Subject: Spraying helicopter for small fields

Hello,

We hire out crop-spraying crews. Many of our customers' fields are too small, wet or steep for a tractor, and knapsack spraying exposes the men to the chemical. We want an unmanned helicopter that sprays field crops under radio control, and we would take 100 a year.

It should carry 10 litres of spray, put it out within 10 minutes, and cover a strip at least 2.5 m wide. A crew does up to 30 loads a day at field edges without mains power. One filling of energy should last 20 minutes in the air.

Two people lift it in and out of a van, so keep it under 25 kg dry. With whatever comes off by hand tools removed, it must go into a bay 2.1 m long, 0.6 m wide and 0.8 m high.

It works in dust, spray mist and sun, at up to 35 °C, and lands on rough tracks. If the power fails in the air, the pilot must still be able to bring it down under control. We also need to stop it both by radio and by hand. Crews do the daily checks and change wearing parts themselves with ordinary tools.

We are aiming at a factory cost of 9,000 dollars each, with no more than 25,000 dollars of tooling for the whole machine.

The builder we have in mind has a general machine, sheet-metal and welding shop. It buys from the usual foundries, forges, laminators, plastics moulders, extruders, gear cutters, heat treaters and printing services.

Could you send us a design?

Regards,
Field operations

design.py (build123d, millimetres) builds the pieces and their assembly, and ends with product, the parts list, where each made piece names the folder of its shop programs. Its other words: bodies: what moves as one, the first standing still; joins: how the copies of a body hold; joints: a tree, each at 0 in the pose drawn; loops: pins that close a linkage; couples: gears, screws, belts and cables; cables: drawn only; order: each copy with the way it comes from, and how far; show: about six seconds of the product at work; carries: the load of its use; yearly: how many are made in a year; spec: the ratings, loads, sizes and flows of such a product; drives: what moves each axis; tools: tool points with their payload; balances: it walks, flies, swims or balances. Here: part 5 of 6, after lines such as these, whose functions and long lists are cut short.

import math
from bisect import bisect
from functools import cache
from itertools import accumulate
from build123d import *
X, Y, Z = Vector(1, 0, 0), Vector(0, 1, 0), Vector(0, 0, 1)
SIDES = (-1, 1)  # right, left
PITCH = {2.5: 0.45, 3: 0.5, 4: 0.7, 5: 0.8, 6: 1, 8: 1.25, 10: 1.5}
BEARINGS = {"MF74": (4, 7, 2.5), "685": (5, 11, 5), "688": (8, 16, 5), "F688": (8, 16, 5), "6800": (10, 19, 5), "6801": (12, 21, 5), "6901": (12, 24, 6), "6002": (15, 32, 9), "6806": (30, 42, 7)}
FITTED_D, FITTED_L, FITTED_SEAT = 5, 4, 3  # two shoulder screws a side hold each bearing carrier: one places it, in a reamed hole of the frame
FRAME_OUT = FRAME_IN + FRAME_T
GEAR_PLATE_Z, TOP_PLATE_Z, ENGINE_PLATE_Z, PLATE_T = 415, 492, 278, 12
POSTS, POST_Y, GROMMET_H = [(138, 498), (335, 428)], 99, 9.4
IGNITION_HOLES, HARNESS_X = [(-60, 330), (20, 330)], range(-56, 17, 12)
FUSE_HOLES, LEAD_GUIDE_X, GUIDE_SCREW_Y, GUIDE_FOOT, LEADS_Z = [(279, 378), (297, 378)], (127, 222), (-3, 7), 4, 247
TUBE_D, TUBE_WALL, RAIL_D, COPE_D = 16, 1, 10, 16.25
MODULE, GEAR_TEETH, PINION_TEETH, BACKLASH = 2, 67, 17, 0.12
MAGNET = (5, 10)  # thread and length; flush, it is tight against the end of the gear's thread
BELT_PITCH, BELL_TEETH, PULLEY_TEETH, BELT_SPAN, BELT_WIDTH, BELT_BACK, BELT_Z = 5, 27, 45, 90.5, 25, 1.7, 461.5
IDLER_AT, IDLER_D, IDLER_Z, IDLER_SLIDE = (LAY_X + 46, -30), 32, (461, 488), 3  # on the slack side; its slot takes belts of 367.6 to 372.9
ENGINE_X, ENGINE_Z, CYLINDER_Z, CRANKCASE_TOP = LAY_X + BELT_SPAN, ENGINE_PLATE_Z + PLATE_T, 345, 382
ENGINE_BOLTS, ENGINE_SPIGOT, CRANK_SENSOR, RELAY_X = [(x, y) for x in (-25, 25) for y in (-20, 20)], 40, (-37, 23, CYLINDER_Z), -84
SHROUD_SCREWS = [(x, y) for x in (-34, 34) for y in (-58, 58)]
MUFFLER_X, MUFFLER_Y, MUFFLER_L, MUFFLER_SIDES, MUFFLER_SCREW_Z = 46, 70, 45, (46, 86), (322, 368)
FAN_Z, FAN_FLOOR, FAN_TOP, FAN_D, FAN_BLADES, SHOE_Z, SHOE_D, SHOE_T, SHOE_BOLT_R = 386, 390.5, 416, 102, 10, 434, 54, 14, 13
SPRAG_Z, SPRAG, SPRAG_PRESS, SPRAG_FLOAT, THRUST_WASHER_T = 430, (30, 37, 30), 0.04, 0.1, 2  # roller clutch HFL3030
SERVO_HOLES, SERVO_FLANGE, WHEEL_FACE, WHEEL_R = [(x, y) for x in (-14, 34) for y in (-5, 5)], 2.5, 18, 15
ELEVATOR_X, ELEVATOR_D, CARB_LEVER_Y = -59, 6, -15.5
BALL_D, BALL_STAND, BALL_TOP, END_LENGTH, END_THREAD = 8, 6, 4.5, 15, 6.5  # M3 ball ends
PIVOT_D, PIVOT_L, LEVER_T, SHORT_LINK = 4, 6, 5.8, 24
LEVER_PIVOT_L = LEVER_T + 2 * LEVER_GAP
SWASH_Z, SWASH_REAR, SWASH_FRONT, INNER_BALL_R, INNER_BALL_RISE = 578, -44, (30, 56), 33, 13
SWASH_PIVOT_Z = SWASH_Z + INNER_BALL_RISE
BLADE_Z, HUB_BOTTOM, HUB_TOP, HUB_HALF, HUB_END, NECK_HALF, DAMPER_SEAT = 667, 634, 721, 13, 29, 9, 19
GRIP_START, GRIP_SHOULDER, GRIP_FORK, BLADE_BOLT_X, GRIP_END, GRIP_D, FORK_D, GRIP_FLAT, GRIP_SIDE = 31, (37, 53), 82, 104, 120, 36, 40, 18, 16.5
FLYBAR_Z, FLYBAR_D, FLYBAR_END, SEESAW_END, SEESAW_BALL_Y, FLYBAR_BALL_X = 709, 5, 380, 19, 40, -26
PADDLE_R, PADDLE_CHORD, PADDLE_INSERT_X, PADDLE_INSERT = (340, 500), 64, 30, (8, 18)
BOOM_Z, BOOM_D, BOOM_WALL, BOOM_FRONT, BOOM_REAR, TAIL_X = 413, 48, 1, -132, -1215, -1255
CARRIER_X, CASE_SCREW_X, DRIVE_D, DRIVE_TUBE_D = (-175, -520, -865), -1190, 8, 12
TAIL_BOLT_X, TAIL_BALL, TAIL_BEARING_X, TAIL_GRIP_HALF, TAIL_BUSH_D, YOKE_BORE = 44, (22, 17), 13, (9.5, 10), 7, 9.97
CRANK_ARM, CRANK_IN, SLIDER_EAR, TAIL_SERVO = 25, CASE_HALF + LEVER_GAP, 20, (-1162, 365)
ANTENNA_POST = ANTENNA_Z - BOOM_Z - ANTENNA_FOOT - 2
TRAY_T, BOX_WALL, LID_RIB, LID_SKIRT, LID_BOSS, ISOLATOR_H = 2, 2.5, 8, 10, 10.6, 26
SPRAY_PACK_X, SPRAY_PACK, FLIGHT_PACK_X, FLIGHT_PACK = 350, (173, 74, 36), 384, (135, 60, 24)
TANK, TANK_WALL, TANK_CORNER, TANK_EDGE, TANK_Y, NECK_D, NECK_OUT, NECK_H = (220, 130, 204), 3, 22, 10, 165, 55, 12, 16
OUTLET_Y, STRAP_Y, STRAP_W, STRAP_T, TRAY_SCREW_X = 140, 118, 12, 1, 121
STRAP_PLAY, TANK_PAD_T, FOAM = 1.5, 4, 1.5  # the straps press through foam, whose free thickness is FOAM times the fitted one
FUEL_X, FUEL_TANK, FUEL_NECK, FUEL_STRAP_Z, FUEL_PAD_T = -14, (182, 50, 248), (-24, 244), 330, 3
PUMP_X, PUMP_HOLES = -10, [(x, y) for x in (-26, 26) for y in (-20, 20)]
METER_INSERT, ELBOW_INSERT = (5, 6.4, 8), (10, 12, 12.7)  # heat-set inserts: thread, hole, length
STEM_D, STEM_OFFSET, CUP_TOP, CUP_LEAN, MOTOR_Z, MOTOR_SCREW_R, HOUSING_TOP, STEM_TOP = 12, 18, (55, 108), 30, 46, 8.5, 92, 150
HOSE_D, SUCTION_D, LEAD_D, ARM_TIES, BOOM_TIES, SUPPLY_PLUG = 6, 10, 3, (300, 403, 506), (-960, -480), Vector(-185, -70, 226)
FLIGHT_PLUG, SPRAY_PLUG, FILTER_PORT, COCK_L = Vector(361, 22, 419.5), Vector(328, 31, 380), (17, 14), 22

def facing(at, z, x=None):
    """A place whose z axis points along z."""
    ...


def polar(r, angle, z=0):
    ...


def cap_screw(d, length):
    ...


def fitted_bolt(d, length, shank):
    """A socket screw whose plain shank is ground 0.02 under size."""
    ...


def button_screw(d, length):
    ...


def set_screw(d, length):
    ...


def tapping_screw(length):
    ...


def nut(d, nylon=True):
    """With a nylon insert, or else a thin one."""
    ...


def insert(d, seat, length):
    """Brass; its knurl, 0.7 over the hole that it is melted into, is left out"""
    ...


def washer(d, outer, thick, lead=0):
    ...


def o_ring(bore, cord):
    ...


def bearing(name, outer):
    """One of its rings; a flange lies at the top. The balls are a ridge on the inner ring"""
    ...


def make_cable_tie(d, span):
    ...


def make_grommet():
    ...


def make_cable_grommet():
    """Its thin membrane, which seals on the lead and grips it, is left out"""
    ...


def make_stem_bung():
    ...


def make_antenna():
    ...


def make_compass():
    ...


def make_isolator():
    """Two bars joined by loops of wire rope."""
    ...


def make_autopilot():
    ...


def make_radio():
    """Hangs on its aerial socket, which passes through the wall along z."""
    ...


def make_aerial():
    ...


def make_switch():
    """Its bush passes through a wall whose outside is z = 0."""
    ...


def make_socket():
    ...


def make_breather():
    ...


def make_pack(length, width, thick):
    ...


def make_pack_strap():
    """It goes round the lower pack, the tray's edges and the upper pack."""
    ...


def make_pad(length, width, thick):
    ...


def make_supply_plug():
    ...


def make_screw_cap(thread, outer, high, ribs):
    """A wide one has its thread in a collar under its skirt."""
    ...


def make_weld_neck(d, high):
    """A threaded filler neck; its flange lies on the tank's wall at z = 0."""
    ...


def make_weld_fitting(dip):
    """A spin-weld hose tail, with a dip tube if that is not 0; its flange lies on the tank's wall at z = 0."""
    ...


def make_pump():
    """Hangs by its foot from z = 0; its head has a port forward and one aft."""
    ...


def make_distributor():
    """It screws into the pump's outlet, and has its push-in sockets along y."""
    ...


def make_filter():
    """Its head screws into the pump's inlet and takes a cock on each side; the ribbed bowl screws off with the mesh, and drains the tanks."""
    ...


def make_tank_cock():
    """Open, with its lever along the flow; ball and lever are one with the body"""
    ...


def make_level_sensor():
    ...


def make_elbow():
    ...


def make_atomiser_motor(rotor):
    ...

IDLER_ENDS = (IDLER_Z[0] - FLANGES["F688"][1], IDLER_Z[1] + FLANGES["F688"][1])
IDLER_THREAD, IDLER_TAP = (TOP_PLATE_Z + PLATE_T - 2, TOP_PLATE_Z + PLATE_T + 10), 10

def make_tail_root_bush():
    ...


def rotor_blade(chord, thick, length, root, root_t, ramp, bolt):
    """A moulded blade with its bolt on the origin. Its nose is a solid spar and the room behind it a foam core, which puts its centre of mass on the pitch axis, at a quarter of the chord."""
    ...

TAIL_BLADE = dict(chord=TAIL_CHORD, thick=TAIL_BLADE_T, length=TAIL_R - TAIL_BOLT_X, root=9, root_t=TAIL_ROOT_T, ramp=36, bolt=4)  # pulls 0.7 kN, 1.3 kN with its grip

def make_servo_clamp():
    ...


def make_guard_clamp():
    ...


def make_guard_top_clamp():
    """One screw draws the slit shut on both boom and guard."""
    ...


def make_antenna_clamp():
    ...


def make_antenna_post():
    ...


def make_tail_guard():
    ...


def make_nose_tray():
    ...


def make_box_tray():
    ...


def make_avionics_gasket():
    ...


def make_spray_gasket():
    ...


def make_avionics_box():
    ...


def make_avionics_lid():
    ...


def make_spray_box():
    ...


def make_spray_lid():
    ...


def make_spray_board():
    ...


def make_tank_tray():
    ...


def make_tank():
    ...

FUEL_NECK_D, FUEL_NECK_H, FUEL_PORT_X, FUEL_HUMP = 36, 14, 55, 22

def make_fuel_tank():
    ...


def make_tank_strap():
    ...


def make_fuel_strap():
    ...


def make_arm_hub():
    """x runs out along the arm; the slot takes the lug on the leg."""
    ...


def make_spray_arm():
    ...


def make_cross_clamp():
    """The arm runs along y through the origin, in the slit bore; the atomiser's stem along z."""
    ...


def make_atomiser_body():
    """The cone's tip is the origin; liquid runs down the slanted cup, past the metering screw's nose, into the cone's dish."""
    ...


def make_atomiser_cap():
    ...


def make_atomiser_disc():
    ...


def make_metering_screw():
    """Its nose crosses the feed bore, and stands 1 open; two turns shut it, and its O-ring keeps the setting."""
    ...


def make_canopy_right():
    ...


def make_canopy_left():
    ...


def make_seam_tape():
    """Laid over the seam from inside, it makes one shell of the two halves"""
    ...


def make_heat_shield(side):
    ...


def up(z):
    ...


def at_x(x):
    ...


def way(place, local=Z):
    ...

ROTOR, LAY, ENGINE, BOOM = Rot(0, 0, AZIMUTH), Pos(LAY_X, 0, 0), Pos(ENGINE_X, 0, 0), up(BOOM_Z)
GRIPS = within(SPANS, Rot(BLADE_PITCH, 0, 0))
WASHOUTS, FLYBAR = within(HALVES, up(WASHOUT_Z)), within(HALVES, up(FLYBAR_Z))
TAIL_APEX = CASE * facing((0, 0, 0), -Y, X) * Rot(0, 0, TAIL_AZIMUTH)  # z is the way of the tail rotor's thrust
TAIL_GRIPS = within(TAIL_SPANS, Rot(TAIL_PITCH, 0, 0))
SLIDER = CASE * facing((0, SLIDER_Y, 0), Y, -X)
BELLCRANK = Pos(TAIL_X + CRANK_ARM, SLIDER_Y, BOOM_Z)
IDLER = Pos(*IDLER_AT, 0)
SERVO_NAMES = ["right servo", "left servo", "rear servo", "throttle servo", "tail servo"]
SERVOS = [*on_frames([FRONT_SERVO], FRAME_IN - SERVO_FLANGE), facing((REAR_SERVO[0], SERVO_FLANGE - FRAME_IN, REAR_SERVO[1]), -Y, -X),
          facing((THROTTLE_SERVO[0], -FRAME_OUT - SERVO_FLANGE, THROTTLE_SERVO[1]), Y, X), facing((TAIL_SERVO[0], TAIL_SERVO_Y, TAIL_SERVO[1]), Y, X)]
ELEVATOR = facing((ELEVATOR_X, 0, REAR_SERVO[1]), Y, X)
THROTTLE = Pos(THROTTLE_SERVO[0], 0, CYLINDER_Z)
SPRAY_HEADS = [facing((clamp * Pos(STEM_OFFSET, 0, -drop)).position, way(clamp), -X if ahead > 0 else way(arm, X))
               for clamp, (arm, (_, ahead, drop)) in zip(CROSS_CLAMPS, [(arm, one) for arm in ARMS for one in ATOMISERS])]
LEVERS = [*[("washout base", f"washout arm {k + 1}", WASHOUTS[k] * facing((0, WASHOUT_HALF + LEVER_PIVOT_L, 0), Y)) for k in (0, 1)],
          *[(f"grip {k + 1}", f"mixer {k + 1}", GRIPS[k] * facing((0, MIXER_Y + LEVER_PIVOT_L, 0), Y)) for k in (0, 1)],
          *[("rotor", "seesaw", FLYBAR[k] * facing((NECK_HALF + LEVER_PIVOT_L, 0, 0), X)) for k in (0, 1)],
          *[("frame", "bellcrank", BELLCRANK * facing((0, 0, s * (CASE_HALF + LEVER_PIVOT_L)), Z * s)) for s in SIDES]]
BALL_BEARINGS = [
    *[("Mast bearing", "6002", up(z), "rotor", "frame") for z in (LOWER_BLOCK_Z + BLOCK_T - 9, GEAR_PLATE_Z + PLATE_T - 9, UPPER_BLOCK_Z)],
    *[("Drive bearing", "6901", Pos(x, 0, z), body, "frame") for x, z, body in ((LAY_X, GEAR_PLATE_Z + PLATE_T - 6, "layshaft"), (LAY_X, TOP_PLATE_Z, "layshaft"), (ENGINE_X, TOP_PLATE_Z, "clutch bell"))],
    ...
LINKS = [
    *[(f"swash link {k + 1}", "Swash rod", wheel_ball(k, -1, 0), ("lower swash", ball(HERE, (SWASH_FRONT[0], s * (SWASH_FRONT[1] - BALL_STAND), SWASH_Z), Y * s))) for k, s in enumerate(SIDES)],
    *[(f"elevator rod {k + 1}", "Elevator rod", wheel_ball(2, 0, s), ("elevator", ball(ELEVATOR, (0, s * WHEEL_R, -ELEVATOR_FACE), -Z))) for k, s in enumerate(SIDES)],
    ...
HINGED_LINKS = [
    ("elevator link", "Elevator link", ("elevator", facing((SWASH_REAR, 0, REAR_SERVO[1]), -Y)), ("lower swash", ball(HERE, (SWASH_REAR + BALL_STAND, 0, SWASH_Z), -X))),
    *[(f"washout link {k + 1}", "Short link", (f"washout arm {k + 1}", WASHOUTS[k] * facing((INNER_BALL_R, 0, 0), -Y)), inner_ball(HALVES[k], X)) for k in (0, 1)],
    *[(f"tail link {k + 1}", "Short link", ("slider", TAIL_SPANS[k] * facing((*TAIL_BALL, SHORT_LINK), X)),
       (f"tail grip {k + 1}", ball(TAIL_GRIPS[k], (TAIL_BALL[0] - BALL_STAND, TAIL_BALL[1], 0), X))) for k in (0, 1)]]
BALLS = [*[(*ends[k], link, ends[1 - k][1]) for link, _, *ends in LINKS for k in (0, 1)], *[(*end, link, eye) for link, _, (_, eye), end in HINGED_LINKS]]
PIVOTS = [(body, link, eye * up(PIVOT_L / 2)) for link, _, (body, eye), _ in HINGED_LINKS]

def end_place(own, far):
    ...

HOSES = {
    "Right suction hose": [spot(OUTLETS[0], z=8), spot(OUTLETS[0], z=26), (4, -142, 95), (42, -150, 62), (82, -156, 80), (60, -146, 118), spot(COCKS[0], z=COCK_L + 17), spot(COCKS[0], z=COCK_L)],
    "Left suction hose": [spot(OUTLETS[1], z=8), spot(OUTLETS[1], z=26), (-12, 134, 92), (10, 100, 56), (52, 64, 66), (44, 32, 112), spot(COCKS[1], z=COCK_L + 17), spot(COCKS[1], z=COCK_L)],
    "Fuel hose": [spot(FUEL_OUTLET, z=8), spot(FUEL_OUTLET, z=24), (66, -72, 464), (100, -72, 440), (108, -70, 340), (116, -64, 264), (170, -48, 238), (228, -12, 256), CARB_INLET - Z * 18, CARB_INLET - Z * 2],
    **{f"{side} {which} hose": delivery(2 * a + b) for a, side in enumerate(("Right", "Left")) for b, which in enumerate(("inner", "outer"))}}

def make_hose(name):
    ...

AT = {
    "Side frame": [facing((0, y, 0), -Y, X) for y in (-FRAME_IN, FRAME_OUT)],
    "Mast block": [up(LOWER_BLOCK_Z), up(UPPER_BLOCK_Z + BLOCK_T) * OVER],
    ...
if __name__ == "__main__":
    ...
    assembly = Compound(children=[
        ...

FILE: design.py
        *[place * cap_screw(4, 8) for place in AT["Tail grip screw"]],  # Tail grip screw
        *[place * rotor_blade(**TAIL_BLADE) for place in AT["Tail blade"]],  # Tail blade
        *[place * make_tail_root_bush() for place in AT["Tail root bush"]],  # Tail root bush
        *[place * fitted_bolt(4, 28, 21.5) for place in AT["Tail blade bolt"]],  # Tail blade bolt
        *[place * nut(4) for place in AT["Tail blade nut"]],  # Tail blade nut
        *[place * make_servo_clamp() for place in AT["Servo clamp"]],  # Servo clamp
        *[place * make_guard_clamp() for place in AT["Guard clamp"]],  # Guard clamp
        *[place * make_guard_top_clamp() for place in AT["Guard top clamp"]],  # Guard top clamp
        *[place * make_antenna_clamp() for place in AT["Antenna clamp"]],  # Antenna clamp
        *[place * cap_screw(3, 14) for place in AT["Pinch screw"]],  # Pinch screw
        *[place * make_tail_guard() for place in AT["Tail guard"]],  # Tail guard
        *[place * set_screw(4, 6) for place in AT["Guard screw"]],  # Guard screw
        *[place * make_compass() for place in AT["Compass"]],  # Compass
        *[place * make_antenna_post() for place in AT["Antenna post"]],  # Antenna post
        *[place * make_antenna() for place in AT["Antenna"]],  # Antenna
        *[place * make_box_tray() for place in AT["Box tray"]],  # Box tray
        *[place * button_screw(4, 12) for place in AT["Box tray screw"]],  # Box tray screw
        *[place * make_isolator() for place in AT["Isolator"]],  # Isolator
        *[place * button_screw(4, 8) for place in AT["Isolator screw"]],  # Isolator screw
        *[place * make_avionics_box() for place in AT["Avionics box"]],  # Avionics box
        *[place * make_avionics_gasket() for place in AT["Avionics gasket"]],  # Avionics gasket
        *[place * make_avionics_lid() for place in AT["Avionics lid"]],  # Avionics lid
        *[place * make_spray_board() for place in AT["Spray board"]],  # Spray board
        *[place * make_autopilot() for place in AT["Autopilot"]],  # Autopilot
        *[place * tapping_screw(9.5) for place in AT["Board screw"]],  # Board screw
        *[place * make_radio() for place in AT["Radio"]],  # Radio
        *[place * make_aerial() for place in AT["Aerial"]],  # Aerial
        *[place * make_socket() for place in AT["Data socket"]],  # Data socket
        *[place * make_switch() for place in AT["Stop switch"]],  # Stop switch
        *[place * nut(12, False) for place in AT["Switch nut"]],  # Switch nut
        *[place * make_cable_grommet() for place in AT["Cable grommet"]],  # Cable grommet
        *[place * make_spray_box() for place in AT["Spray box"]],  # Spray box
        *[place * make_breather() for place in AT["Breather"]],  # Breather
        *[place * make_spray_gasket() for place in AT["Spray gasket"]],  # Spray gasket
        *[place * make_spray_lid() for place in AT["Spray lid"]],  # Spray lid
        *[place * tapping_screw(13) for place in AT["Lid screw"]],  # Lid screw
        *[place * button_screw(4, 10) for place in AT["Spray box screw"]],  # Spray box screw
        *[place * make_nose_tray() for place in AT["Nose tray"]],  # Nose tray
        *[place * button_screw(4, 12) for place in AT["Nose tray screw"]],  # Nose tray screw
        *[place * make_pack(*SPRAY_PACK) for place in AT["Spray battery"]],  # Spray battery
        *[place * make_pack(*FLIGHT_PACK) for place in AT["Flight battery"]],  # Flight battery
        *[place * make_pack_strap() for place in AT["Pack strap"]],  # Pack strap
        *[place * make_tank_tray() for place in AT["Tank tray"]],  # Tank tray
        *[place * cap_screw(4, 10) for place in AT["Rail screw"]],  # Rail screw
        *[place * make_tank() for place in AT["Tank"]],  # Tank
        *[place * make_weld_neck(NECK_D, NECK_H) for place in AT["Tank neck"]],  # Tank neck
        *[place * make_screw_cap(NECK_D, 98, 17, 24) for place in AT["Tank cap"]],  # Tank cap
        *[place * make_weld_fitting(0) for place in AT["Hose tail"]],  # Hose tail
        *[place * make_weld_fitting(FUEL_TANK[2] - 8) for place in AT["Fuel pickup"]],  # Fuel pickup
        *[place * make_level_sensor() for place in AT["Level sensor"]],  # Level sensor
        *[place * make_tank_strap() for place in AT["Tank strap"]],  # Tank strap
        *[place * make_pad(170, STRAP_W, FOAM * TANK_PAD_T) for place in AT["Tank pad"]],  # Tank pad
        *[place * cap_screw(4, 10) for place in AT["Strap screw"]],  # Strap screw
        *[place * make_pad(160, 22, FOAM * FUEL_PAD_T) for place in AT["Fuel pad"]],  # Fuel pad
        *[place * make_fuel_tank() for place in AT["Fuel tank"]],  # Fuel tank
        *[place * make_weld_neck(FUEL_NECK_D, FUEL_NECK_H) for place in AT["Fuel neck"]],  # Fuel neck
        *[place * make_screw_cap(FUEL_NECK_D, 47, 15, 12) for place in AT["Fuel cap"]],  # Fuel cap
        *[place * make_fuel_strap() for place in AT["Fuel strap"]],  # Fuel strap
        *[place * cap_screw(4, 12) for place in AT["Fuel strap screw"]],  # Fuel strap screw
        *[place * make_pump() for place in AT["Pump"]],  # Pump
        *[place * button_screw(4, 8) for place in AT["Pump screw"]],  # Pump screw
        *[place * make_filter() for place in AT["Filter"]],  # Filter
        *[place * make_distributor() for place in AT["Distributor"]],  # Distributor
        *[place * make_tank_cock() for place in AT["Tank cock"]],  # Tank cock
        *[place * make_arm_hub() for place in AT["Arm hub"]],  # Arm hub
        *[place * make_spray_arm() for place in AT["Spray arm"]],  # Spray arm
        *[place * fitted_bolt(4, 30, 22.5) for place in AT["Arm bolt"]],  # Arm bolt
        *[place * nut(4) for place in AT["Lock nut"]],  # Lock nut
        *[place * make_cross_clamp() for place in AT["Cross clamp"]],  # Cross clamp
        *[place * cap_screw(4, 20) for place in AT["Cross clamp bolt"]],  # Cross clamp bolt
        *[place * set_screw(4, 6) for place in AT["Cross clamp screw"]],  # Cross clamp screw
        *[place * make_atomiser_body() for place in AT["Atomiser body"]],  # Atomiser body
        *[place * o_ring(3.5, 1.5) for place in AT["Metering ring"]],  # Metering ring
        *[place * insert(*METER_INSERT) for place in AT["Metering insert"]],  # Metering insert
        *[place * insert(*ELBOW_INSERT) for place in AT["Elbow insert"]],  # Elbow insert
        *[place * make_atomiser_motor(False) for place in AT["Atomiser motor"]],  # Atomiser motor
        *[place * make_atomiser_motor(True) for place in AT["Atomiser rotor"]],  # Atomiser rotor
        *[place * cap_screw(2.5, 8) for place in AT["Motor screw"]],  # Motor screw
        *[place * make_atomiser_cap() for place in AT["Atomiser cap"]],  # Atomiser cap
        *[place * make_stem_bung() for place in AT["Stem bung"]],  # Stem bung
        *[place * button_screw(3, 10) for place in AT["Atomiser screw"]],  # Atomiser screw
        *[place * make_atomiser_disc() for place in AT["Atomiser disc"]],  # Atomiser disc
        *[place * make_metering_screw() for place in AT["Metering screw"]],  # Metering screw
        *[place * make_elbow() for place in AT["Hose elbow"]],  # Hose elbow
        *[place * make_hose("Right suction hose") for place in AT["Right suction hose"]],  # Right suction hose

        *[place * make_hose("Left suction hose") for place in AT["Left suction hose"]],  # Left suction hose
        *[place * make_hose("Fuel hose") for place in AT["Fuel hose"]],  # Fuel hose
        *[place * make_hose("Right inner hose") for place in AT["Right inner hose"]],  # Right inner hose
        *[place * make_hose("Right outer hose") for place in AT["Right outer hose"]],  # Right outer hose
        *[place * make_hose("Left inner hose") for place in AT["Left inner hose"]],  # Left inner hose
        *[place * make_hose("Left outer hose") for place in AT["Left outer hose"]],  # Left outer hose
        *[place * washer(SUCTION_D - 0.3, SUCTION_D + 1.1, 5) for place in AT["Hose clip"]],  # Hose clip
        *[place * make_cable_tie(TUBE_D, TUBE_D / 2 + HOSE_D + LEAD_D / 2) for place in AT["Arm tie"]],  # Arm tie
        *[place * make_cable_tie(BOOM_D, (BOOM_D + LEAD_D) / 2) for place in AT["Boom tie"]],  # Boom tie
        *[place * make_supply_plug() for place in AT["Supply plug"]],  # Supply plug
        *[place * make_canopy_right() for place in AT["Canopy right"]],  # Canopy right
        *[place * make_canopy_left() for place in AT["Canopy left"]],  # Canopy left
        *[place * make_seam_tape() for place in AT["Seam tape"]],  # Seam tape
        *[place * make_heat_shield(-1) for place in AT["Right heat shield"]],  # Right heat shield
        *[place * make_heat_shield(1) for place in AT["Left heat shield"]],  # Left heat shield
        *[place * make_grommet() for place in AT["Canopy grommet"]],  # Canopy grommet
        *[place * button_screw(4, 16) for place in AT["Canopy screw"]],  # Canopy screw
        *[place * bearing("6002", False) for place in AT["Mast bearing inner"]],  # Mast bearing inner
        *[place * bearing("6002", True) for place in AT["Mast bearing outer"]],  # Mast bearing outer
        *[place * bearing("6901", False) for place in AT["Drive bearing inner"]],  # Drive bearing inner
        *[place * bearing("6901", True) for place in AT["Drive bearing outer"]],  # Drive bearing outer
        *[place * bearing("688", False) for place in AT["Pilot bearing inner"]],  # Pilot bearing inner
        *[place * bearing("688", True) for place in AT["Pilot bearing outer"]],  # Pilot bearing outer
        *[place * bearing("F688", False) for place in AT["Idler bearing inner"]],  # Idler bearing inner
        *[place * bearing("F688", True) for place in AT["Idler bearing outer"]],  # Idler bearing outer
        *[place * bearing("F688", False) for place in AT["Pinion bearing inner"]],  # Pinion bearing inner
        *[place * bearing("F688", True) for place in AT["Pinion bearing outer"]],  # Pinion bearing outer
        *[place * bearing("6801", False) for place in AT["Tube bearing inner"]],  # Tube bearing inner
        *[place * bearing("6801", True) for place in AT["Tube bearing outer"]],  # Tube bearing outer
        *[place * bearing("688", False) for place in AT["Input bearing inner"]],  # Input bearing inner
        *[place * bearing("688", True) for place in AT["Input bearing outer"]],  # Input bearing outer
        *[place * bearing("688", False) for place in AT["Tail shaft bearing inner"]],  # Tail shaft bearing inner
        *[place * bearing("688", True) for place in AT["Tail shaft bearing outer"]],  # Tail shaft bearing outer
        *[place * bearing("6800", False) for place in AT["Slider bearing inner"]],  # Slider bearing inner
        *[place * bearing("6800", True) for place in AT["Slider bearing outer"]],  # Slider bearing outer
        *[place * bearing("688", False) for place in AT["Tail grip bearing inner"]],  # Tail grip bearing inner
        *[place * bearing("688", True) for place in AT["Tail grip bearing outer"]],  # Tail grip bearing outer
        *[place * bearing("6806", False) for place in AT["Swash bearing inner"]],  # Swash bearing inner
        *[place * bearing("6806", True) for place in AT["Swash bearing outer"]],  # Swash bearing outer
        *[place * bearing("6901", False) for place in AT["Grip bearing inner"]],  # Grip bearing inner
        *[place * bearing("6901", True) for place in AT["Grip bearing outer"]],  # Grip bearing outer
        *[place * bearing("685", False) for place in AT["Flybar bearing inner"]],  # Flybar bearing inner
        *[place * bearing("685", True) for place in AT["Flybar bearing outer"]],  # Flybar bearing outer
        *[place * bearing("MF74", False) for place in AT["Lever bearing inner"]],  # Lever bearing inner
        *[place * bearing("MF74", True) for place in AT["Lever bearing outer"]],  # Lever bearing outer
    ])


# ---------------------------------------------------------------- pieces

AL6061, AL7075, AL5052, ALLOY, STAINLESS = "aluminium 6061-T6", "aluminium 7075-T6", "aluminium 5052-H32", "alloy steel 42CrMo4", "stainless steel 304"
ACETAL, BALL_STEEL = "acetal (POM)", "bearing steel 100Cr6"
BLACK, GREY, BRIGHT, STEEL = "black anodised", "dark grey anodised", "aluminium", "stainless steel"
BLACK_PLASTIC, GREY_PLASTIC, RED, WHITE = "black plastic", "grey plastic", "#dc2a1c paint", "white paint"
ENGINE_UNIT = "two-stroke petrol motor, flat twin 80 cc, 5.6 kW at 9800 rpm, clockwise seen from its shaft, with carburettor, timing magnet, 12 V starter and its relay"
SERVO_UNIT, MOTOR_UNIT, BALL_END = "brushless servo 7.4 V 2.5 A, 3.5 N m, 0.13 s", "DC motor 380, 12 V 1 A, 8 mN m at 10000 rpm, knurled shaft", "ball link M3, ball 8"
PRESSURE_TUBE = "polyether PU hose 4 x 6, 98 Shore A, calibrated for push-in sockets, 10 bar"


def made(folder, material, finish, **more):
    return {"folder": folder, "material": material, "finish": finish, **more}


def bought(name, finish=None, **more):
    return {"bought": name, **({"finish": finish} if finish else {}), **more}


def thread(d, z0, z1, male=True, pitch=None):
    return {"male": male, "d": d, "pitch": pitch or PITCH[d], "from": [0, 0, z0], "to": [0, 0, z1]}


def nut_thread(d, at, run, pitch=None):
    return {"male": False, "d": d, "pitch": pitch or PITCH[d], "from": Vector(at), "to": Vector(at) + run}


ENGINE_THREADS = [*[nut_thread(6, (x, y, ENGINE_Z), Z * 16) for x, y in ENGINE_BOLTS], *[nut_thread(4, (x, y, CRANKCASE_TOP), Z * -11) for x, y in SHROUD_SCREWS],
                  *[nut_thread(5, (MUFFLER_X, s * MUFFLER_Y, z), X * -14) for s in SIDES for z in MUFFLER_SCREW_Z], nut_thread(6, CRANK_SENSOR, X * 15)]
OTHER_BEARINGS = {"6806": bought("ball bearing 6806-2RS, 30 x 42 x 7", "steel", grams=12), "F688": bought("flanged ball bearing F688-2RS, 8 x 16 x 5", "steel", material=BALL_STEEL),
                  "MF74": bought("flanged ball bearing MF74-ZZ, 4 x 7 x 2.5", "steel", material=BALL_STEEL)}
PIECES = {
    "Side frame": made("side_frame", AL7075, BLACK),
    "Mast block": made("mast_block", AL6061, BLACK),
    "Gear plate": made("gear_plate", AL6061, BLACK),
    "Top plate": made("top_plate", AL6061, BLACK),
    "Engine plate": made("engine_plate", AL6061, BRIGHT),
    "Lead guide": made("lead_guide", "PA12", BLACK_PLASTIC),
    "Guide screw": bought("ISO7380 M4x10"),
    "Frame spacer": made("frame_spacer", AL6061, BRIGHT),
    "Tray bar": made("tray_bar", AL6061, BRIGHT),
    "Frame screw": bought("ISO7380 M4x12", "blackened steel"),
    "Fitted screw": bought("low-head shoulder screw 5 x 4, M4 x 8", "blackened steel", threads=[thread(4, -FITTED_L, -12)]),
    "Canopy post": made("canopy_post", AL7075, BRIGHT, threads=[thread(4, -1.6, -11), thread(4, POST_Y - FRAME_OUT, POST_Y - FRAME_OUT - 9, False)]),
    "Hoop": made("hoop", STAINLESS, STEEL),
    "Skid": made("skid", STAINLESS, STEEL),
    "Rail": made("rail", STAINLESS, STEEL),
    "Frame lug": made("frame_lug", STAINLESS, STEEL),
    "Arm lug": made("arm_lug", STAINLESS, STEEL),
    "Lug screw": bought("ISO4762 M4x14"),
    "Tube plug": bought("ribbed tube plug 16 x 1", GREY_PLASTIC, material="TPE"),
    "Engine": bought(ENGINE_UNIT, "aluminium", grams=3000, material="aluminium A380", threads=ENGINE_THREADS),
    "Crankshaft": bought(ENGINE_UNIT, "steel", grams=650, threads=[thread(6, FAN_Z + 23.5, FAN_Z + 9.5, False)]),
    "Throttle lever": bought(ENGINE_UNIT, "steel", grams=10, threads=[nut_thread(3, (WHEEL_R, CARB_LEVER_Y, 0), Y * 5.4)]),
    "Engine bolt": bought("ISO4762 M6x25"),
    "Right muffler": bought("muffler for the 80 cc twin, right", "aluminium", grams=190, material="aluminium 6061-T6"),
    "Left muffler": bought("muffler for the 80 cc twin, left", "aluminium", grams=190, material="aluminium 6061-T6"),
    "Muffler screw": bought("ISO4762 M5x55"),
    "Ignition": bought("twin CDI ignition module 7.4 V 0.8 A", BLACK_PLASTIC, grams=160),
    "Harness block": bought("sealed connector block, 30 poles, 10 A", BLACK_PLASTIC, grams=60, threads=[nut_thread(4, (x, 0, z), Y * -10) for x, z in IGNITION_HOLES]),
    "Ignition screw": bought("ISO4762 M4x14"),
    "Crank sensor": bought("ignition pick-up M6 of the CDI module, Hall, 5 V", "steel", grams=8, threads=[thread(6, 0, PLATE_T + 2.5)]),
    "Fuse block": bought("sealed fuse holder, two ways, with fuses of 60 A and 10 A", BLACK_PLASTIC, grams=25, threads=[nut_thread(4, (x, 0, z), Y * -10) for x, z in FUSE_HOLES]),
    "Fuse block screw": bought("ISO7380 M4x10"),
    "Shaft key": bought("parallel key DIN 6885 A 4x4x16", "steel", material="steel C45"),
    "Fan": made("fan", AL6061, BRIGHT),
    "Fan washer": bought("thick washer 6.4 x 16 x 2", "zinc steel"),
    "Fan screw": bought("ISO4762 M6x14"),
    "Baffle": made("baffle", AL5052, BRIGHT),
    "Shroud": made("shroud", AL6061, BLACK),
    "Shroud screw": bought("ISO4762 M4x12"),
    "Clutch shoe": made("clutch_shoe", ALLOY, "steel"),
    "Shoe screw": bought("ISO4762 M4x25"),
    "Clutch bell": made("clutch_bell", AL7075, BRIGHT),
    "Clutch liner": bought("clutch lining, moulded friction ring 54.4 x 58 x 16", "#6b4a2b plastic", material="bakelite"),
    "Clutch shaft": made("clutch_shaft", ALLOY, "steel"),
    "Bell pulley": bought("timing pulley 27-5M-25, one flange, bore 12, four screw holes", BRIGHT, material=AL7075),
    "Pulley screw": bought("ISO4762 M4x30"),
    "Belt": bought("high-torque toothed belt 370-5M-25, GT3 class", "black rubber", material="rubber"),
    "Idler": made("idler", AL6061, BLACK),
    "Idler stud": made("idler_stud", "stainless steel 303", STEEL, threads=[thread(6, *IDLER_THREAD), thread(4, IDLER_ENDS[0], IDLER_ENDS[0] + IDLER_TAP, False)]),
    "Idler washer": bought("ISO7089 M4"),
    "Idler screw": bought("ISO7380 M4x8"),
    "Stud washer": bought("ISO7089 M6"),
    "Stud nut": bought("ISO7040 M6"),
    "Layshaft": made("layshaft", ALLOY, "steel"),
    "Pulley": bought("timing pulley 45-5M-25, one flange, bore 12 with keyway", BRIGHT, material=AL7075),
    "Shaft shim": made("shaft_shim", STAINLESS, STEEL),
    "Main gear": made("main_gear", ACETAL, BLACK_PLASTIC),
    "Gear hub": made("gear_hub", ALLOY, "steel"),
    "Gear screw": bought("ISO4762 M4x14"),
    "Sprag bearing": bought("one-way roller clutch with needle bearings HFL3030, 30 x 37 x 30, 90 N m", "steel", grams=51),
    "Freewheel sleeve": made("freewheel_sleeve", "case-hardening steel 16MnCr5", "steel"),
    "Thrust washer": bought("oiled bronze thrust washer 15 x 42 x 2", "bronze", material="sintered bronze"),
    "Gear magnet": bought("threaded magnet M5 x 10, for Hall sensors, set with thread lock for plastics", "steel", threads=[thread(MAGNET[0], 0, -MAGNET[1])]),
    "Speed sensor": bought("Hall sensor M6, 5 V", "steel", grams=8, threads=[thread(6, 0, PLATE_T + 2.5)]),
    "Mast": made("mast", ALLOY, "steel"),
    "Mast shim": made("mast_shim", STAINLESS, STEEL),
    "Mast collar": made("mast_collar", AL6061, BRIGHT),
    "Collar shim": bought("stainless shim ring DIN 988, 15 x 21 x 0.5, thickness picked at assembly", STEEL, material=STAINLESS),
    "Collar screw": bought("ISO4026 M4x6"),
    "Crown gear": bought("acetal bevel gear for dry running, module 1.5, 45 teeth, bore 15, reamed for its pin", "white plastic", material=ACETAL),
    "Crown pin": bought("ISO2338 4x32"),
    "Servo": bought(SERVO_UNIT, BLACK_PLASTIC, grams=72),
    "Servo output": bought(SERVO_UNIT, "steel", grams=6, threads=[thread(3, 16, 10, False)]),
    "Servo wheel": bought("servo wheel 40, 25-tooth spline", WHITE, grams=9, material="aluminium 6061-T6", threads=[nut_thread(3, polar(WHEEL_R, 90 * k, WHEEL_FACE), Z * -4) for k in range(4)]),
    "Servo arm": bought("servo arm 15, 25-tooth spline", BLACK, grams=3, material="aluminium 6061-T6", threads=[nut_thread(3, (0, WHEEL_R, WHEEL_FACE), Z * -4)]),
    "Wheel screw": bought("ISO7380 M3x6"),
    "Nut plate": made("nut_plate", AL6061, BRIGHT),
    "Servo screw": bought("ISO4762 M3x10"),
    "Elevator bush": bought("flanged plain bush 6 x 8 x 5", GREY_PLASTIC, material=ACETAL),
    "Elevator shaft": made("elevator_shaft", "stainless steel 303", STEEL),
    "Elevator clip": bought("DIN6799 5"),
    "Elevator arm": made("elevator_arm", AL7075, BLACK),
    "Elevator lever": made("elevator_lever", AL7075, BRIGHT),
    "Elevator screw": bought("ISO4026 M3x6"),
    "Swash ball": bought("stainless swashplate spherical bearing 15 x 26", STEEL, material="stainless steel 420", grams=12),
    "Swash race": bought("stainless swashplate spherical bearing 15 x 26", STEEL, material="stainless steel 420", grams=13),
    "Swash outer": made("swash_outer", AL7075, BLACK),
    "Swash inner": made("swash_inner", AL7075, GREY),
    "Washout base": made("washout_base", "phosphor bronze", "bronze"),
    "Washout arm": made("washout_arm", AL7075, GREY),
    "Guide pin": bought("ISO2338 3x32"),
    "Rotor hub": made("rotor_hub", AL7075, GREY),
    "Hub bolt": bought("fitted socket screw M5 x 35, class 12.9, plain shank 26.5", "blackened steel", threads=[thread(5, -2 * HUB_HALF - 0.5, -35)]),
    "Hub washer": bought("ISO7089 M5"),
    "Hub nut": bought("ISO7040 M5"),
    "Head cap": made("head_cap", AL6061, BRIGHT),
    "Cap screw": bought("ISO10642 M3x8"),
    "Damper": bought("rubber damper bush 12 x 20 x 8, 90 Shore A", "black rubber", material="rubber NBR"),
    "Spindle": made("spindle", ALLOY, "steel"),
    "Spindle shim": made("spindle_shim", STAINLESS, STEEL),
    "Thrust race": bought("thrust ball bearing F12-23M, 12 x 23 x 7.5", "steel", grams=4),
    "Thrust cage": bought("thrust ball bearing F12-23M, 12 x 23 x 7.5", "steel", grams=7),
    "Spindle washer": bought("ISO7089 M8"),
    "Spindle bolt": bought("ISO4762 M8x16"),
    "Blade grip": made("blade_grip", AL7075, GREY),
    "Pitch arm": made("pitch_arm", AL7075, GREY),
    "Pitch arm screw": bought("ISO4762 M4x12"),
    "Mixer": made("mixer", AL7075, BLACK),
    "Main blade": bought("carbon main rotor blade 900 x 70, root 16 with looped spar and bush 8, nose-weighted, of a balanced pair, to 1800 rpm", WHITE, grams=360),
    "Root bush": made("root_bush", "stainless steel 303", STEEL),
    "Blade bolt": bought("fitted socket screw M8 x 50, class 12.9, plain shank 37.5", "blackened steel", threads=[thread(8, -37.5, -50)]),
    "Blade nut": bought("ISO7040 M8"),
    "Seesaw": made("seesaw", AL7075, GREY),
    "Flybar": made("flybar", STAINLESS, STEEL, threads=[thread(5, s * FLYBAR_END, s * (PADDLE_R[0] - 5)) for s in SIDES]),
    "Flybar arm": made("flybar_arm", AL7075, GREY),
    "Flybar arm screw": bought("ISO4026 M3x4"),
    "Paddle nut": bought("ISO4035 M5"),
    "Paddle": made("paddle", "PA12", "white plastic"),
    "Paddle insert": made("paddle_insert", AL7075, BRIGHT),
    "Link ball": bought(BALL_END, "steel", grams=2),
    "Link end": bought(BALL_END, BLACK_PLASTIC, grams=1, material="PA6-GF30", threads=[nut_thread(3, X * END_LENGTH, X * -(END_THREAD + 1.5))]),
    "Ball screw": bought("ISO4762 M3x16"),
    "Pivot screw": bought("shoulder screw 4 x 6, M3", "steel", threads=[thread(3, -PIVOT_L, -PIVOT_L - 4.5)]),
    "Lever screw": bought("precision shoulder screw 4 x 8, M3", "steel", threads=[thread(3, -LEVER_PIVOT_L, -LEVER_PIVOT_L - 4.5)]),
    "Lever shim": bought("inner-ring shim 4 x 5.2 x 0.4", "steel"),
    "Swash rod": made("swash_rod", STAINLESS, STEEL),
    "Elevator rod": made("elevator_rod", STAINLESS, STEEL),
    "Throttle rod": made("throttle_rod", STAINLESS, STEEL),
    "Tail rod": made("tail_rod", STAINLESS, STEEL),
    "Pitch rod": made("pitch_rod", STAINLESS, STEEL),
    "Seesaw rod": made("seesaw_rod", STAINLESS, STEEL),
    "Flybar rod": made("flybar_rod", STAINLESS, STEEL),
    "Elevator link": made("elevator_link", AL7075, BLACK),
    "Short link": made("short_link", "stainless steel 303", STEEL),
    "Boom clamp": made("boom_clamp", AL6061, BLACK),
    "Boom clamp screw": bought("ISO4762 M4x20"),
    "Boom screw": bought("ISO7380 M4x12", "blackened steel"),
    "Boom": made("boom", AL6061, BLACK),
    "Strut clamp": made("strut_clamp", AL6061, BLACK),
    "Boom strut": made("boom_strut", AL7075, BLACK),
    "Strut screw": bought("ISO7380 M4x16", "blackened steel"),
    "Pinion housing": made("pinion_housing", AL6061, BLACK),
    "Bearing carrier": made("bearing_carrier", ACETAL, "white plastic"),
    "Carrier ring": bought("ORING 41x2.5", "black rubber", material="rubber NBR"),
    "Drive tube": made("drive_tube", AL6061, BRIGHT),
    "Tube coupling": made("tube_coupling", ALLOY, "steel"),
    "Coupling pin": bought("ISO2338 2x12"),
    "Pinion shaft": made("pinion_shaft", ALLOY, "steel"),
    "Input shaft": made("input_shaft", ALLOY, "steel"),
    "Input spacer": made("input_spacer", AL6061, BRIGHT),
    "Retainer screw": bought("ISO7380 M3x6"),
    "Tail pinion": bought("stainless bevel gear module 1.5, 15 teeth, bore 8, reamed for its pin", STEEL, material="stainless steel 303"),
    "Tail input gear": bought("bevel gear module 1, 30 teeth, induction-hardened to 50 HRC, bore 8, reamed for its pin", "steel", material="steel C45"),
    "Tail output gear": bought("bevel gear module 1, 18 teeth, induction-hardened to 50 HRC, bore 8, reamed for its pin", "steel", material="steel C45"),
    "Tail pin": bought("ISO2338 3x14"),
    "Tail case": made("tail_case", AL6061, BLACK),
    "Case screw": bought("ISO7380 M3x6", "blackened steel"),
    "Case cover": made("case_cover", AL6061, BLACK),
    "Cover screw": bought("ISO7380 M3x8"),
    "Grease plug": bought("ISO4026 M6x6", "blackened steel"),  # set flush, with thread locker, which also seals it
    "Cover pin": bought("ISO2338 3x8"),
    "Tail shaft": made("tail_shaft", ALLOY, "steel"),
    "Tail spacer": made("tail_spacer", AL7075, BRIGHT),
    "Slider sleeve": made("slider_sleeve", "phosphor bronze", "bronze"),
    "Slider ring": made("slider_ring", AL6061, BLACK),
    "Slider yoke": made("slider_yoke", AL7075, BLACK),
    "Bellcrank": made("bellcrank", AL7075, BLACK),
    "Tail hub": made("tail_hub", ALLOY, "steel"),
    "Tail grip": made("tail_grip", AL7075, BRIGHT),
    "Tail thrust shim": bought("shim ring 12 x 15.8 x 0.5", "steel"),
    "Tail thrust race": bought("thrust ball bearing F8-16M, 8 x 16 x 5, 3.9 kN", "steel", grams=1.4),
    "Tail thrust cage": bought("thrust ball bearing F8-16M, 8 x 16 x 5, 3.9 kN", "steel", grams=2.6),
    "Tail grip washer": bought("hardened washer 4.2 x 12 x 1", "steel"),
    "Tail grip screw": bought("ISO4762 M4x8"),
    "Tail blade": bought("carbon tail rotor blade 110 x 42, root 6 with bush 4, of a balanced pair, to 9000 rpm", WHITE, grams=12),
    "Tail root bush": made("tail_root_bush", "stainless steel 303", STEEL),
    "Tail blade bolt": bought("fitted socket screw M4 x 28, class 12.9, plain shank 21.5", "blackened steel", threads=[thread(4, -21.5, -28)]),
    "Tail blade nut": bought("ISO10511 M4"),
    "Servo clamp": made("servo_clamp", AL6061, BLACK),
    "Guard clamp": made("guard_clamp", AL6061, BLACK),
    "Guard top clamp": made("guard_top_clamp", AL6061, BLACK),
    "Antenna clamp": made("antenna_clamp", AL6061, BRIGHT),
    "Pinch screw": bought("ISO4762 M3x14", "blackened steel"),
    "Tail guard": made("tail_guard", AL6061, "black paint"),
    "Guard screw": bought("ISO4026 M4x6"),
    "Compass": bought("compass module 5 V, with tab", "light grey plastic", grams=18),
    "Antenna post": made("antenna_post", AL6061, BLACK, threads=[thread(6, -2, -9.5), thread(6, ANTENNA_POST + 2, ANTENNA_POST + 8)]),
    "Antenna": bought("GNSS antenna 76, 5 V", "white plastic", grams=70, threads=[thread(6, -3, 7, False)]),
    "Box tray": made("box_tray", AL5052, BRIGHT),
    "Box tray screw": bought("ISO7380 M4x12"),
    "Isolator": bought("wire-rope isolator 40 x 26, M4", STEEL, grams=16, threads=[thread(4, 0, 6, False), thread(4, ISOLATOR_H, ISOLATOR_H - 6, False)]),
    "Isolator screw": bought("sealing button screw M4 x 8, O-ring under its head", STEEL, threads=[thread(4, 0, -8)]),
    "Avionics box": made("avionics_box", "PA12", "black paint"),
    "Avionics gasket": made("avionics_gasket", "foam", "black rubber"),
    "Avionics lid": made("avionics_lid", "PA12", "black paint"),
    "Spray board": made("spray_board", "FR4", "green"),
    "Autopilot": bought("helicopter autopilot with inertial unit, barometer and governor, 7.4 V, servo rail 15 A", GREY_PLASTIC, grams=95),
    "Board screw": bought("TAPPING 2.9x9.5"),
    "Radio": bought("command and telemetry radio 900 MHz, 5 V", GREY_PLASTIC, grams=35, threads=[thread(6, 0, 10)]),
    "Aerial": bought("whip aerial 900 MHz", BLACK_PLASTIC, grams=18, threads=[thread(6, 0, 9, False)]),
    "Data socket": bought("sealed panel socket 12, 4 poles", "brass", grams=9),
    "Stop switch": bought("sealed toggle switch, two poles, 15 A, bush M12 x 0.75", "chrome", grams=26, threads=[thread(12, 0, 8, pitch=0.75)]),
    "Switch nut": bought("ISO4035 M12x0.75"),
    "Cable grommet": bought("membrane grommet 12, for leads of 3 to 7", "black rubber", material="rubber EPDM"),
    "Spray box": made("spray_box", "PA12", "black paint"),
    "Breather": bought("membrane breather 6, for sealed boxes", GREY_PLASTIC, material="PA6"),
    "Spray gasket": made("spray_gasket", "foam", "black rubber"),
    "Spray lid": made("spray_lid", "PA12", "black paint"),
    "Lid screw": bought("TAPPING 2.9x13"),
    "Spray box screw": bought("sealing button screw M4 x 10, O-ring under its head", STEEL, threads=[thread(4, 0, -10)]),
    "Nose tray": made("nose_tray", AL5052, BRIGHT),
    "Nose tray screw": bought("ISO7380 M4x12"),
    "Spray battery": bought("lithium pack 11.1 V 16 Ah with protection, fuse, thermistor and balancing socket", "blue plastic", grams=1050),
    "Flight battery": bought("lithium pack 7.4 V 8 Ah with protection, fuse, thermistor and balancing socket", "blue plastic", grams=380),
    "Pack strap": bought("non-slip hook-and-loop strap 20 x 300", BLACK_PLASTIC, material="PA6", flexible=True),
    "Tank tray": made("tank_tray", AL5052, BRIGHT),
    "Rail screw": bought("ISO4762 M4x10"),
    "Tank": made("tank", "HDPE", "#ece2e4 plastic"),
    "Tank neck": bought("spin-weld filler neck S55 x 4", "#ece2e4 plastic", material="HDPE", threads=[thread(NECK_D, 2, NECK_H, pitch=4)]),
    "Tank cap": bought("vented screw cap S55 x 4 with FKM seal", "#2848a8 plastic", material="PP", threads=[thread(NECK_D, 0, 14, False, 4)]),
    "Hose tail": bought("spin-weld hose tail 7", "white plastic", material="HDPE"),
    "Fuel pickup": bought("spin-weld hose tail 7 with dip tube 240", "white plastic", material="HDPE"),
    "Level sensor": bought("optical level sensor 5 V in a spin-weld boss", BLACK_PLASTIC, material="HDPE", grams=8),
    "Tank strap": made("tank_strap", STAINLESS, STEEL),
    "Tank pad": bought("self-adhesive foam strip 12 x 6", "black rubber", material="foam"),
    "Strap screw": bought("ISO4762 M4x10"),
    "Fuel pad": bought("self-adhesive foam strip 22 x 4.5", "black rubber", material="foam"),
    "Fuel tank": made("fuel_tank", "HDPE", "#e6dedc plastic"),
    "Fuel neck": bought("spin-weld filler neck 36 x 3", "#e6dedc plastic", material="HDPE", threads=[thread(FUEL_NECK_D, 2, FUEL_NECK_H, pitch=3)]),
    "Fuel cap": bought("vented fuel cap 36 x 3", BLACK_PLASTIC, material="PA6", threads=[thread(FUEL_NECK_D, 0, 12, False, 3)]),
    "Fuel strap": made("fuel_strap", STAINLESS, STEEL),
    "Fuel strap screw": bought("ISO4762 M4x12"),
    "Pump": bought("diaphragm pump 12 V 3 A, 2.5 L/min, 4 bar, with bypass valve and pressure switch", BLACK_PLASTIC, grams=480, threads=[*[nut_thread(4, (x, y, 0), Z * -6) for x, y in PUMP_HOLES], *[nut_thread(10, (32 * s, -55, -38), X * -14 * s) for s in SIDES]]),
    "Pump screw": bought("ISO7380 M4x8"),
    "Filter": bought("line strainer, 80 mesh, screw-off bowl, three ports M10", BLACK_PLASTIC, material="PP", grams=25,
                     threads=[thread(10, 0, -9), *[nut_thread(10, (0, s * FILTER_PORT[0], FILTER_PORT[1]), Y * -8 * s) for s in SIDES]]),
    "Distributor": bought("distributor M10, four push-in sockets 6", BLACK_PLASTIC, material="PP", grams=12, threads=[thread(10, 0, -9)]),
    "Tank cock": bought("ball cock with non-return valve, M10 to hose tail 7", BLACK_PLASTIC, material="PP", grams=9, threads=[thread(10, 0, -7)]),
    "Arm hub": made("arm_hub", AL6061, BLACK),
    "Spray arm": made("spray_arm", AL6061, BRIGHT),
    "Arm bolt": bought("fitted socket screw M4 x 30, class 12.9, plain shank 22.5", "blackened steel", threads=[thread(4, -22.5, -30)]),
    "Lock nut": bought("ISO10511 M4"),
    "Cross clamp": made("cross_clamp", AL6061, BLACK),
    "Cross clamp bolt": bought("ISO4762 M4x20", "blackened steel"),
    "Cross clamp screw": bought("ISO4026 M4x6"),
    "Atomiser body": made("atomiser_body", "PA12", RED),
    "Metering ring": bought("ORING 3.5x1.5", "black rubber", material="rubber FKM"),
    "Metering insert": bought("heat-set insert M5 x 8, for a hole of 6.4", "brass", material="brass C360", threads=[thread(5, 0, -METER_INSERT[2], False)]),
    "Elbow insert": bought("heat-set insert M10 x 12.7, for a hole of 12", "brass", material="brass C360", threads=[thread(10, 0, -ELBOW_INSERT[2], False)]),
    "Atomiser motor": bought(MOTOR_UNIT, "zinc steel", grams=48, threads=[nut_thread(2.5, (0, s * MOTOR_SCREW_R, 0), Z * 3.5) for s in SIDES]),
    "Atomiser rotor": bought(MOTOR_UNIT, "steel", grams=22),
    "Motor screw": bought("ISO4762 M2.5x8"),
    "Atomiser cap": made("atomiser_cap", AL6061, BLACK),
    "Stem bung": bought("cable bung 7, for a lead of 3", "black rubber", material="rubber EPDM"),
    "Atomiser screw": bought("ISO7380 M3x10"),
    "Atomiser disc": made("atomiser_disc", ACETAL, BLACK_PLASTIC),
    "Metering screw": made("metering_screw", ACETAL, BLACK_PLASTIC, threads=[thread(5, 1, -6)]),
    "Hose elbow": bought("push-in swivel elbow 6, M10, with FKM face seal and anti-drip valve", "white plastic", material="PP", grams=9, threads=[thread(10, 0, -5)]),
    "Right suction hose": bought("FKM hose 7 x 10", "black rubber", material="rubber FKM", tube=SUCTION_D),
    "Left suction hose": bought("FKM hose 7 x 10", "red rubber", material="rubber FKM", tube=SUCTION_D),
    "Fuel hose": bought("fuel hose NBR 7 x 10", "black rubber", material="rubber NBR", tube=SUCTION_D),
    "Right inner hose": bought(PRESSURE_TUBE, BLACK_PLASTIC, material="TPU", tube=HOSE_D),
    "Right outer hose": bought(PRESSURE_TUBE, "light grey plastic", material="TPU", tube=HOSE_D),
    "Left inner hose": bought(PRESSURE_TUBE, BLACK_PLASTIC, material="TPU", tube=HOSE_D),
    "Left outer hose": bought(PRESSURE_TUBE, "light grey plastic", material="TPU", tube=HOSE_D),
    "Hose clip": bought("stepless ear clip 10", STEEL, material=STAINLESS),
    "Arm tie": bought("cable tie 4 x 100", BLACK_PLASTIC, material="PA6", flexible=True),
    "Boom tie": bought("cable tie 4 x 200", BLACK_PLASTIC, material="PA6", flexible=True),
    "Supply plug": bought("in-line plug pair XT60, 60 A", "yellow plastic", grams=7),
    "Canopy right": made("canopy_right", "ASA", WHITE),
    "Canopy left": made("canopy_left", "ASA", WHITE),
    "Seam tape": bought("glass tape 25, laid in methacrylate adhesive", "white plastic", material="fabric"),
    "Right heat shield": bought("self-adhesive aluminised glass cloth 0.8, right", "aluminium", material="fabric"),
    "Left heat shield": bought("self-adhesive aluminised glass cloth 0.8, left", "aluminium", material="fabric"),
    "Canopy grommet": bought("canopy grommet 9 x 4", "light grey rubber", material="rubber EPDM"),
    "Canopy screw": bought("ISO7380 M4x16", "blackened steel"),
    **{f"{name} {ring}": OTHER_BEARINGS.get(kind) or bought(f"ball bearing {kind}-2RS, {' x '.join(map(str, BEARINGS[kind]))}", "steel", material=BALL_STEEL) for name, kind, *_ in BALL_BEARINGS for ring in ("inner", "outer")}}


def n(piece, *numbers):
    """The names of a piece's copies: all, or those numbered."""
    return [f"{piece}-{k}" for k in numbers or range(1, len(AT[piece]) + 1)]


def every(*pieces):
    return [copy for piece in pieces for copy in n(piece)]


def place_of(copy):
    piece, _, k = copy.rpartition("-")
    return AT[piece][int(k) - 1]


def numbered(names):
    return [f"{name}-{names[:k + 1].count(name)}" for k, name in enumerate(names)]


def rings(name, *numbers):
    return n(f"{name} inner", *numbers) + n(f"{name} outer", *numbers)


# ---------------------------------------------------------------- what moves

LINK_NAMES = [link for link, *_ in LINKS + HINGED_LINKS]
LINK_RODS = dict(zip(LINK_NAMES, numbered([piece for _, piece, *_ in LINKS + HINGED_LINKS])))
SERVO_HORNS = ["Servo arm-1", "Servo arm-2", "Servo wheel-1", "Servo wheel-2", "Servo arm-3"]
BODIES = {
    "frame": [],
    "rotor": every("Mast", "Freewheel sleeve", "Thrust washer", "Mast shim", "Mast collar", "Collar shim", "Collar screw", "Crown gear", "Crown pin", "Rotor hub", "Hub bolt", "Hub washer",
                   "Hub nut", "Head cap", "Cap screw", "Guide pin", "Damper", "Spindle", "Spindle shim", "Thrust cage", "Spindle washer", "Spindle bolt"),
    "main gear": every("Main gear", "Gear hub", "Gear screw", "Sprag bearing", "Gear magnet"),
    "layshaft": every("Layshaft", "Pulley") + n("Shaft shim", 1) + n("Shaft key", 2),
    "idler": n("Idler"),
    "clutch bell": every("Clutch bell", "Clutch liner", "Clutch shaft", "Bell pulley", "Pulley screw") + n("Shaft shim", 2),
    "crank": every("Crankshaft", "Fan", "Fan washer", "Fan screw", "Clutch shoe", "Shoe screw") + n("Shaft key", 1),
    "throttle": n("Throttle lever"),
    "drive tube": every("Drive tube", "Tube coupling", "Coupling pin", "Pinion shaft", "Input shaft", "Tail pinion", "Tail input gear") + n("Tail pin", 1, 2),
    "tail rotor": every("Tail shaft", "Tail output gear", "Tail spacer", "Tail hub", "Tail thrust cage", "Tail grip washer", "Tail grip screw") + n("Tail pin", 3, 4),
    "slider": every("Slider sleeve", "Slider yoke"), "slider ring": n("Slider ring") + n("Tail pin", 5, 6), "bellcrank": n("Bellcrank"),
    **{name: [f"Servo output-{k}", SERVO_HORNS[k - 1], f"Wheel screw-{k}"] for k, name in enumerate(SERVO_NAMES, 1)},
    "elevator": every("Elevator shaft", "Elevator clip", "Elevator arm", "Elevator lever", "Elevator screw"),
    "swash ball": n("Swash ball"), "upper swash": every("Swash inner", "Swash race"), "lower swash": n("Swash outer"), "washout base": n("Washout base"),
    "seesaw": n("Seesaw"), "flybar": every("Flybar", "Flybar arm", "Flybar arm screw", "Paddle", "Paddle insert", "Paddle nut"),
    **{f"grip {k}": [f"{piece}-{k}" for piece in ("Blade grip", "Pitch arm", "Thrust race", "Main blade", "Blade bolt", "Blade nut")] + n("Pitch arm screw", 2 * k - 1, 2 * k) + n("Root bush", 2 * k - 1, 2 * k) for k in (1, 2)},
    **{f"tail grip {k}": [f"{piece}-{k}" for piece in ("Tail grip", "Tail thrust shim", "Tail thrust race", "Tail blade", "Tail blade bolt", "Tail blade nut")] + n("Tail root bush", 2 * k - 1, 2 * k) for k in (1, 2)},
    **{f"{piece.lower()} {k}": n(piece, k) for piece in ("Mixer", "Washout arm") for k in (1, 2)},
    **{f"atomiser {k}": n("Atomiser rotor", k) + n("Atomiser disc", k) for k in range(1, len(SPRAY_HEADS) + 1)},
    **{link: [rod] for link, rod in LINK_RODS.items()}}
for k, (body, _, link, _) in enumerate(BALLS, 1):
    BODIES[body] += [f"Link ball-{k}", f"Ball screw-{k}"]
    BODIES[link].append(f"Link end-{k}")
for k, (body, _, _) in enumerate(PIVOTS, 1):
    BODIES[body].append(f"Pivot screw-{k}")
for k, (body, _, _) in enumerate(LEVERS, 1):
    BODIES[body] += n("Lever screw", k) + n("Lever shim", 2 * k - 1, 2 * k)
for column, ring_name in ((3, "inner"), (4, "outer")):
    for row, copy in zip(BALL_BEARINGS, numbered([f"{name} {ring_name}" for name, *_ in BALL_BEARINGS])):
        BODIES[row[column]].append(copy)


def joint(name, on, moves, place, kind="hinge", axis=Z, **more):
    return {"name": name, "type": kind, "on": on, "moves": moves, "at": place.position, "axis": way(place, axis), **more}


SERVO_TRAVEL = [52, 52, 52, 37.5, 23]  # collective takes 40 of the 52, cyclic the rest

JOINTS = [
    joint("main rotor", "frame", "rotor", up(GEAR_PLATE_Z + 8)),
    joint("main gear", "frame", "main gear", up(SPRAG_Z + SPRAG[2] / 2)),
    joint("layshaft", "frame", "layshaft", LAY * up(BELT_Z)),
    joint("idler", "frame", "idler", IDLER * up(IDLER_Z[1] - 1.5)),
    joint("clutch bell", "frame", "clutch bell", ENGINE * up(TOP_PLATE_Z + 3)),
    joint("crank", "frame", "crank", ENGINE * up(CYLINDER_Z)),
    joint("drive tube", "frame", "drive tube", BOOM * at_x(CARRIER_X[1] + 2.5)),
    joint("tail rotor", "frame", "tail rotor", TAIL_APEX),
    *[joint(name, "frame", name, servo * up(8), range=[-travel, travel]) for name, servo, travel in zip(SERVO_NAMES, SERVOS, SERVO_TRAVEL)],
    joint("throttle", "frame", "throttle", THROTTLE, axis=Y),
    joint("elevator", "frame", "elevator", ELEVATOR),
    joint("collective", "rotor", "swash ball", ROTOR * up(SWASH_PIVOT_Z), "slide"),
    joint("cyclic", "swash ball", "upper swash", ROTOR * up(SWASH_PIVOT_Z), "ball"),
    joint("swash bearing", "upper swash", "lower swash", up(SWASH_Z)),
    joint("washout", "rotor", "washout base", WASHOUTS[0], "slide"),
    joint("teeter", "rotor", "seesaw", FLYBAR[0], axis=X),
    joint("paddle pitch", "seesaw", "flybar", FLYBAR[0], axis=Y),
    *[joint(f"blade pitch {k}", "rotor", f"grip {k}", grip * at_x(GRIP_START + 3)) for k, grip in enumerate(GRIPS, 1)],
    joint("tail slider", "tail rotor", "slider", SLIDER, "slide"),
    joint("slider bearing", "slider", "slider ring", SLIDER),
    *[joint(f"tail pitch {k}", "tail rotor", f"tail grip {k}", grip * at_x(TAIL_BEARING_X + 5)) for k, grip in enumerate(TAIL_GRIPS, 1)],
    *[joint(moves, on, moves, place * up(-PIVOT_L / 2)) for on, moves, place in PIVOTS],
    *[joint(moves, on, moves, place * up(-2)) for on, moves, place in LEVERS[:-1] if moves != "seesaw"],
    *[joint(link, on, link, facing(a.position, b.position - a.position, way(end_place(a, b))), "ball") for link, _, (on, a), (_, b) in LINKS],
    *[joint(f"atomiser {k}", "frame", f"atomiser {k}", head * up(MOTOR_Z + 2)) for k, head in enumerate(SPRAY_HEADS, 1)]]
LOOPS = [*[{"type": "ball", "between": [link, body], "at": place.position, "axis": way(place)} for link, _, _, (body, place) in LINKS + HINGED_LINKS],
         {"type": "slot", "between": ["bellcrank", "slider ring"], "at": (BELLCRANK * Pos(-CRANK_ARM, 0, -CRANK_IN - LEVER_T / 2)).position, "axis": Z, "along": X}]
COUPLES = [
    {"follows": "main gear", "drive": "main rotor", "between": ["Sprag bearing-1", "Freewheel sleeve-1"], "friction": True, "ratio": 1},  # one-way: gripping under power, free in autorotation
    {"follows": "layshaft", "drive": "main gear", "ratio": -GEAR_TEETH / PINION_TEETH, "between": ["Layshaft-1", "Main gear-1"]},
    {"follows": "clutch bell", "drive": "layshaft", "between": ["Bell pulley-1", "Pulley-1"], "belt": "Belt-1"},
    {"follows": "idler", "drive": "layshaft", "between": ["Idler-1", "Pulley-1"], "belt": "Belt-1", "crossed": True},  # on the belt's back, so it turns the other way
    {"follows": "crank", "drive": "clutch bell", "between": ["Clutch shoe-1", "Clutch liner-1"], "friction": True, "ratio": 1},  # centrifugal: free at idle, gripping in flight
    {"follows": "drive tube", "drive": "main rotor", "ratio": -3, "between": ["Tail pinion-1", "Crown gear-1"]},
    {"follows": "tail rotor", "drive": "drive tube", "ratio": -30 / 18, "between": ["Tail output gear-1", "Tail input gear-1"]}]
# The governor holds the rotor at 1400 rpm; 1500 is its limit
DRIVES = [{"joint": "main rotor", "by": ["Engine-1", "Crankshaft-1"], "rated": 33, "peak": 36, "speed": 9000},
          *[{"joint": name, "by": [f"Servo-{k}", f"Servo output-{k}"], "rated": 1.2, "peak": 3.5, "speed": 460} for k, name in enumerate(SERVO_NAMES, 1)],
          *[{"joint": f"atomiser {k}", "by": [f"Atomiser motor-{k}", f"Atomiser rotor-{k}"], "rated": 0.008, "peak": 0.03, "speed": 60000} for k in range(1, len(SPRAY_HEADS) + 1)]]


# ---------------------------------------------------------------- joins

def pairs(kind, first, second):
    """Joins each of first to the copy at its own position in second, or to its only one."""
    return [[a, second[k * len(second) // len(first)], kind] for k, a in enumerate(first)]


HOSE_ENDS = dict(zip(HOSES, [*zip(n("Hose tail"), n("Tank cock")), ("Fuel pickup-1", "Engine-1"), *[("Distributor-1", elbow) for elbow in n("Hose elbow")]]))
# Every screw in a metal thread takes thread locker
JOINS = [
    # TIG-welded landing gear
    *[[hoop, other, "weld"] for hoop in n("Hoop") for other in every("Skid", "Rail")], *pairs("weld", n("Frame lug", 1, 3, 2, 4), n("Hoop")), *pairs("weld", n("Arm lug"), n("Hoop", 1)),
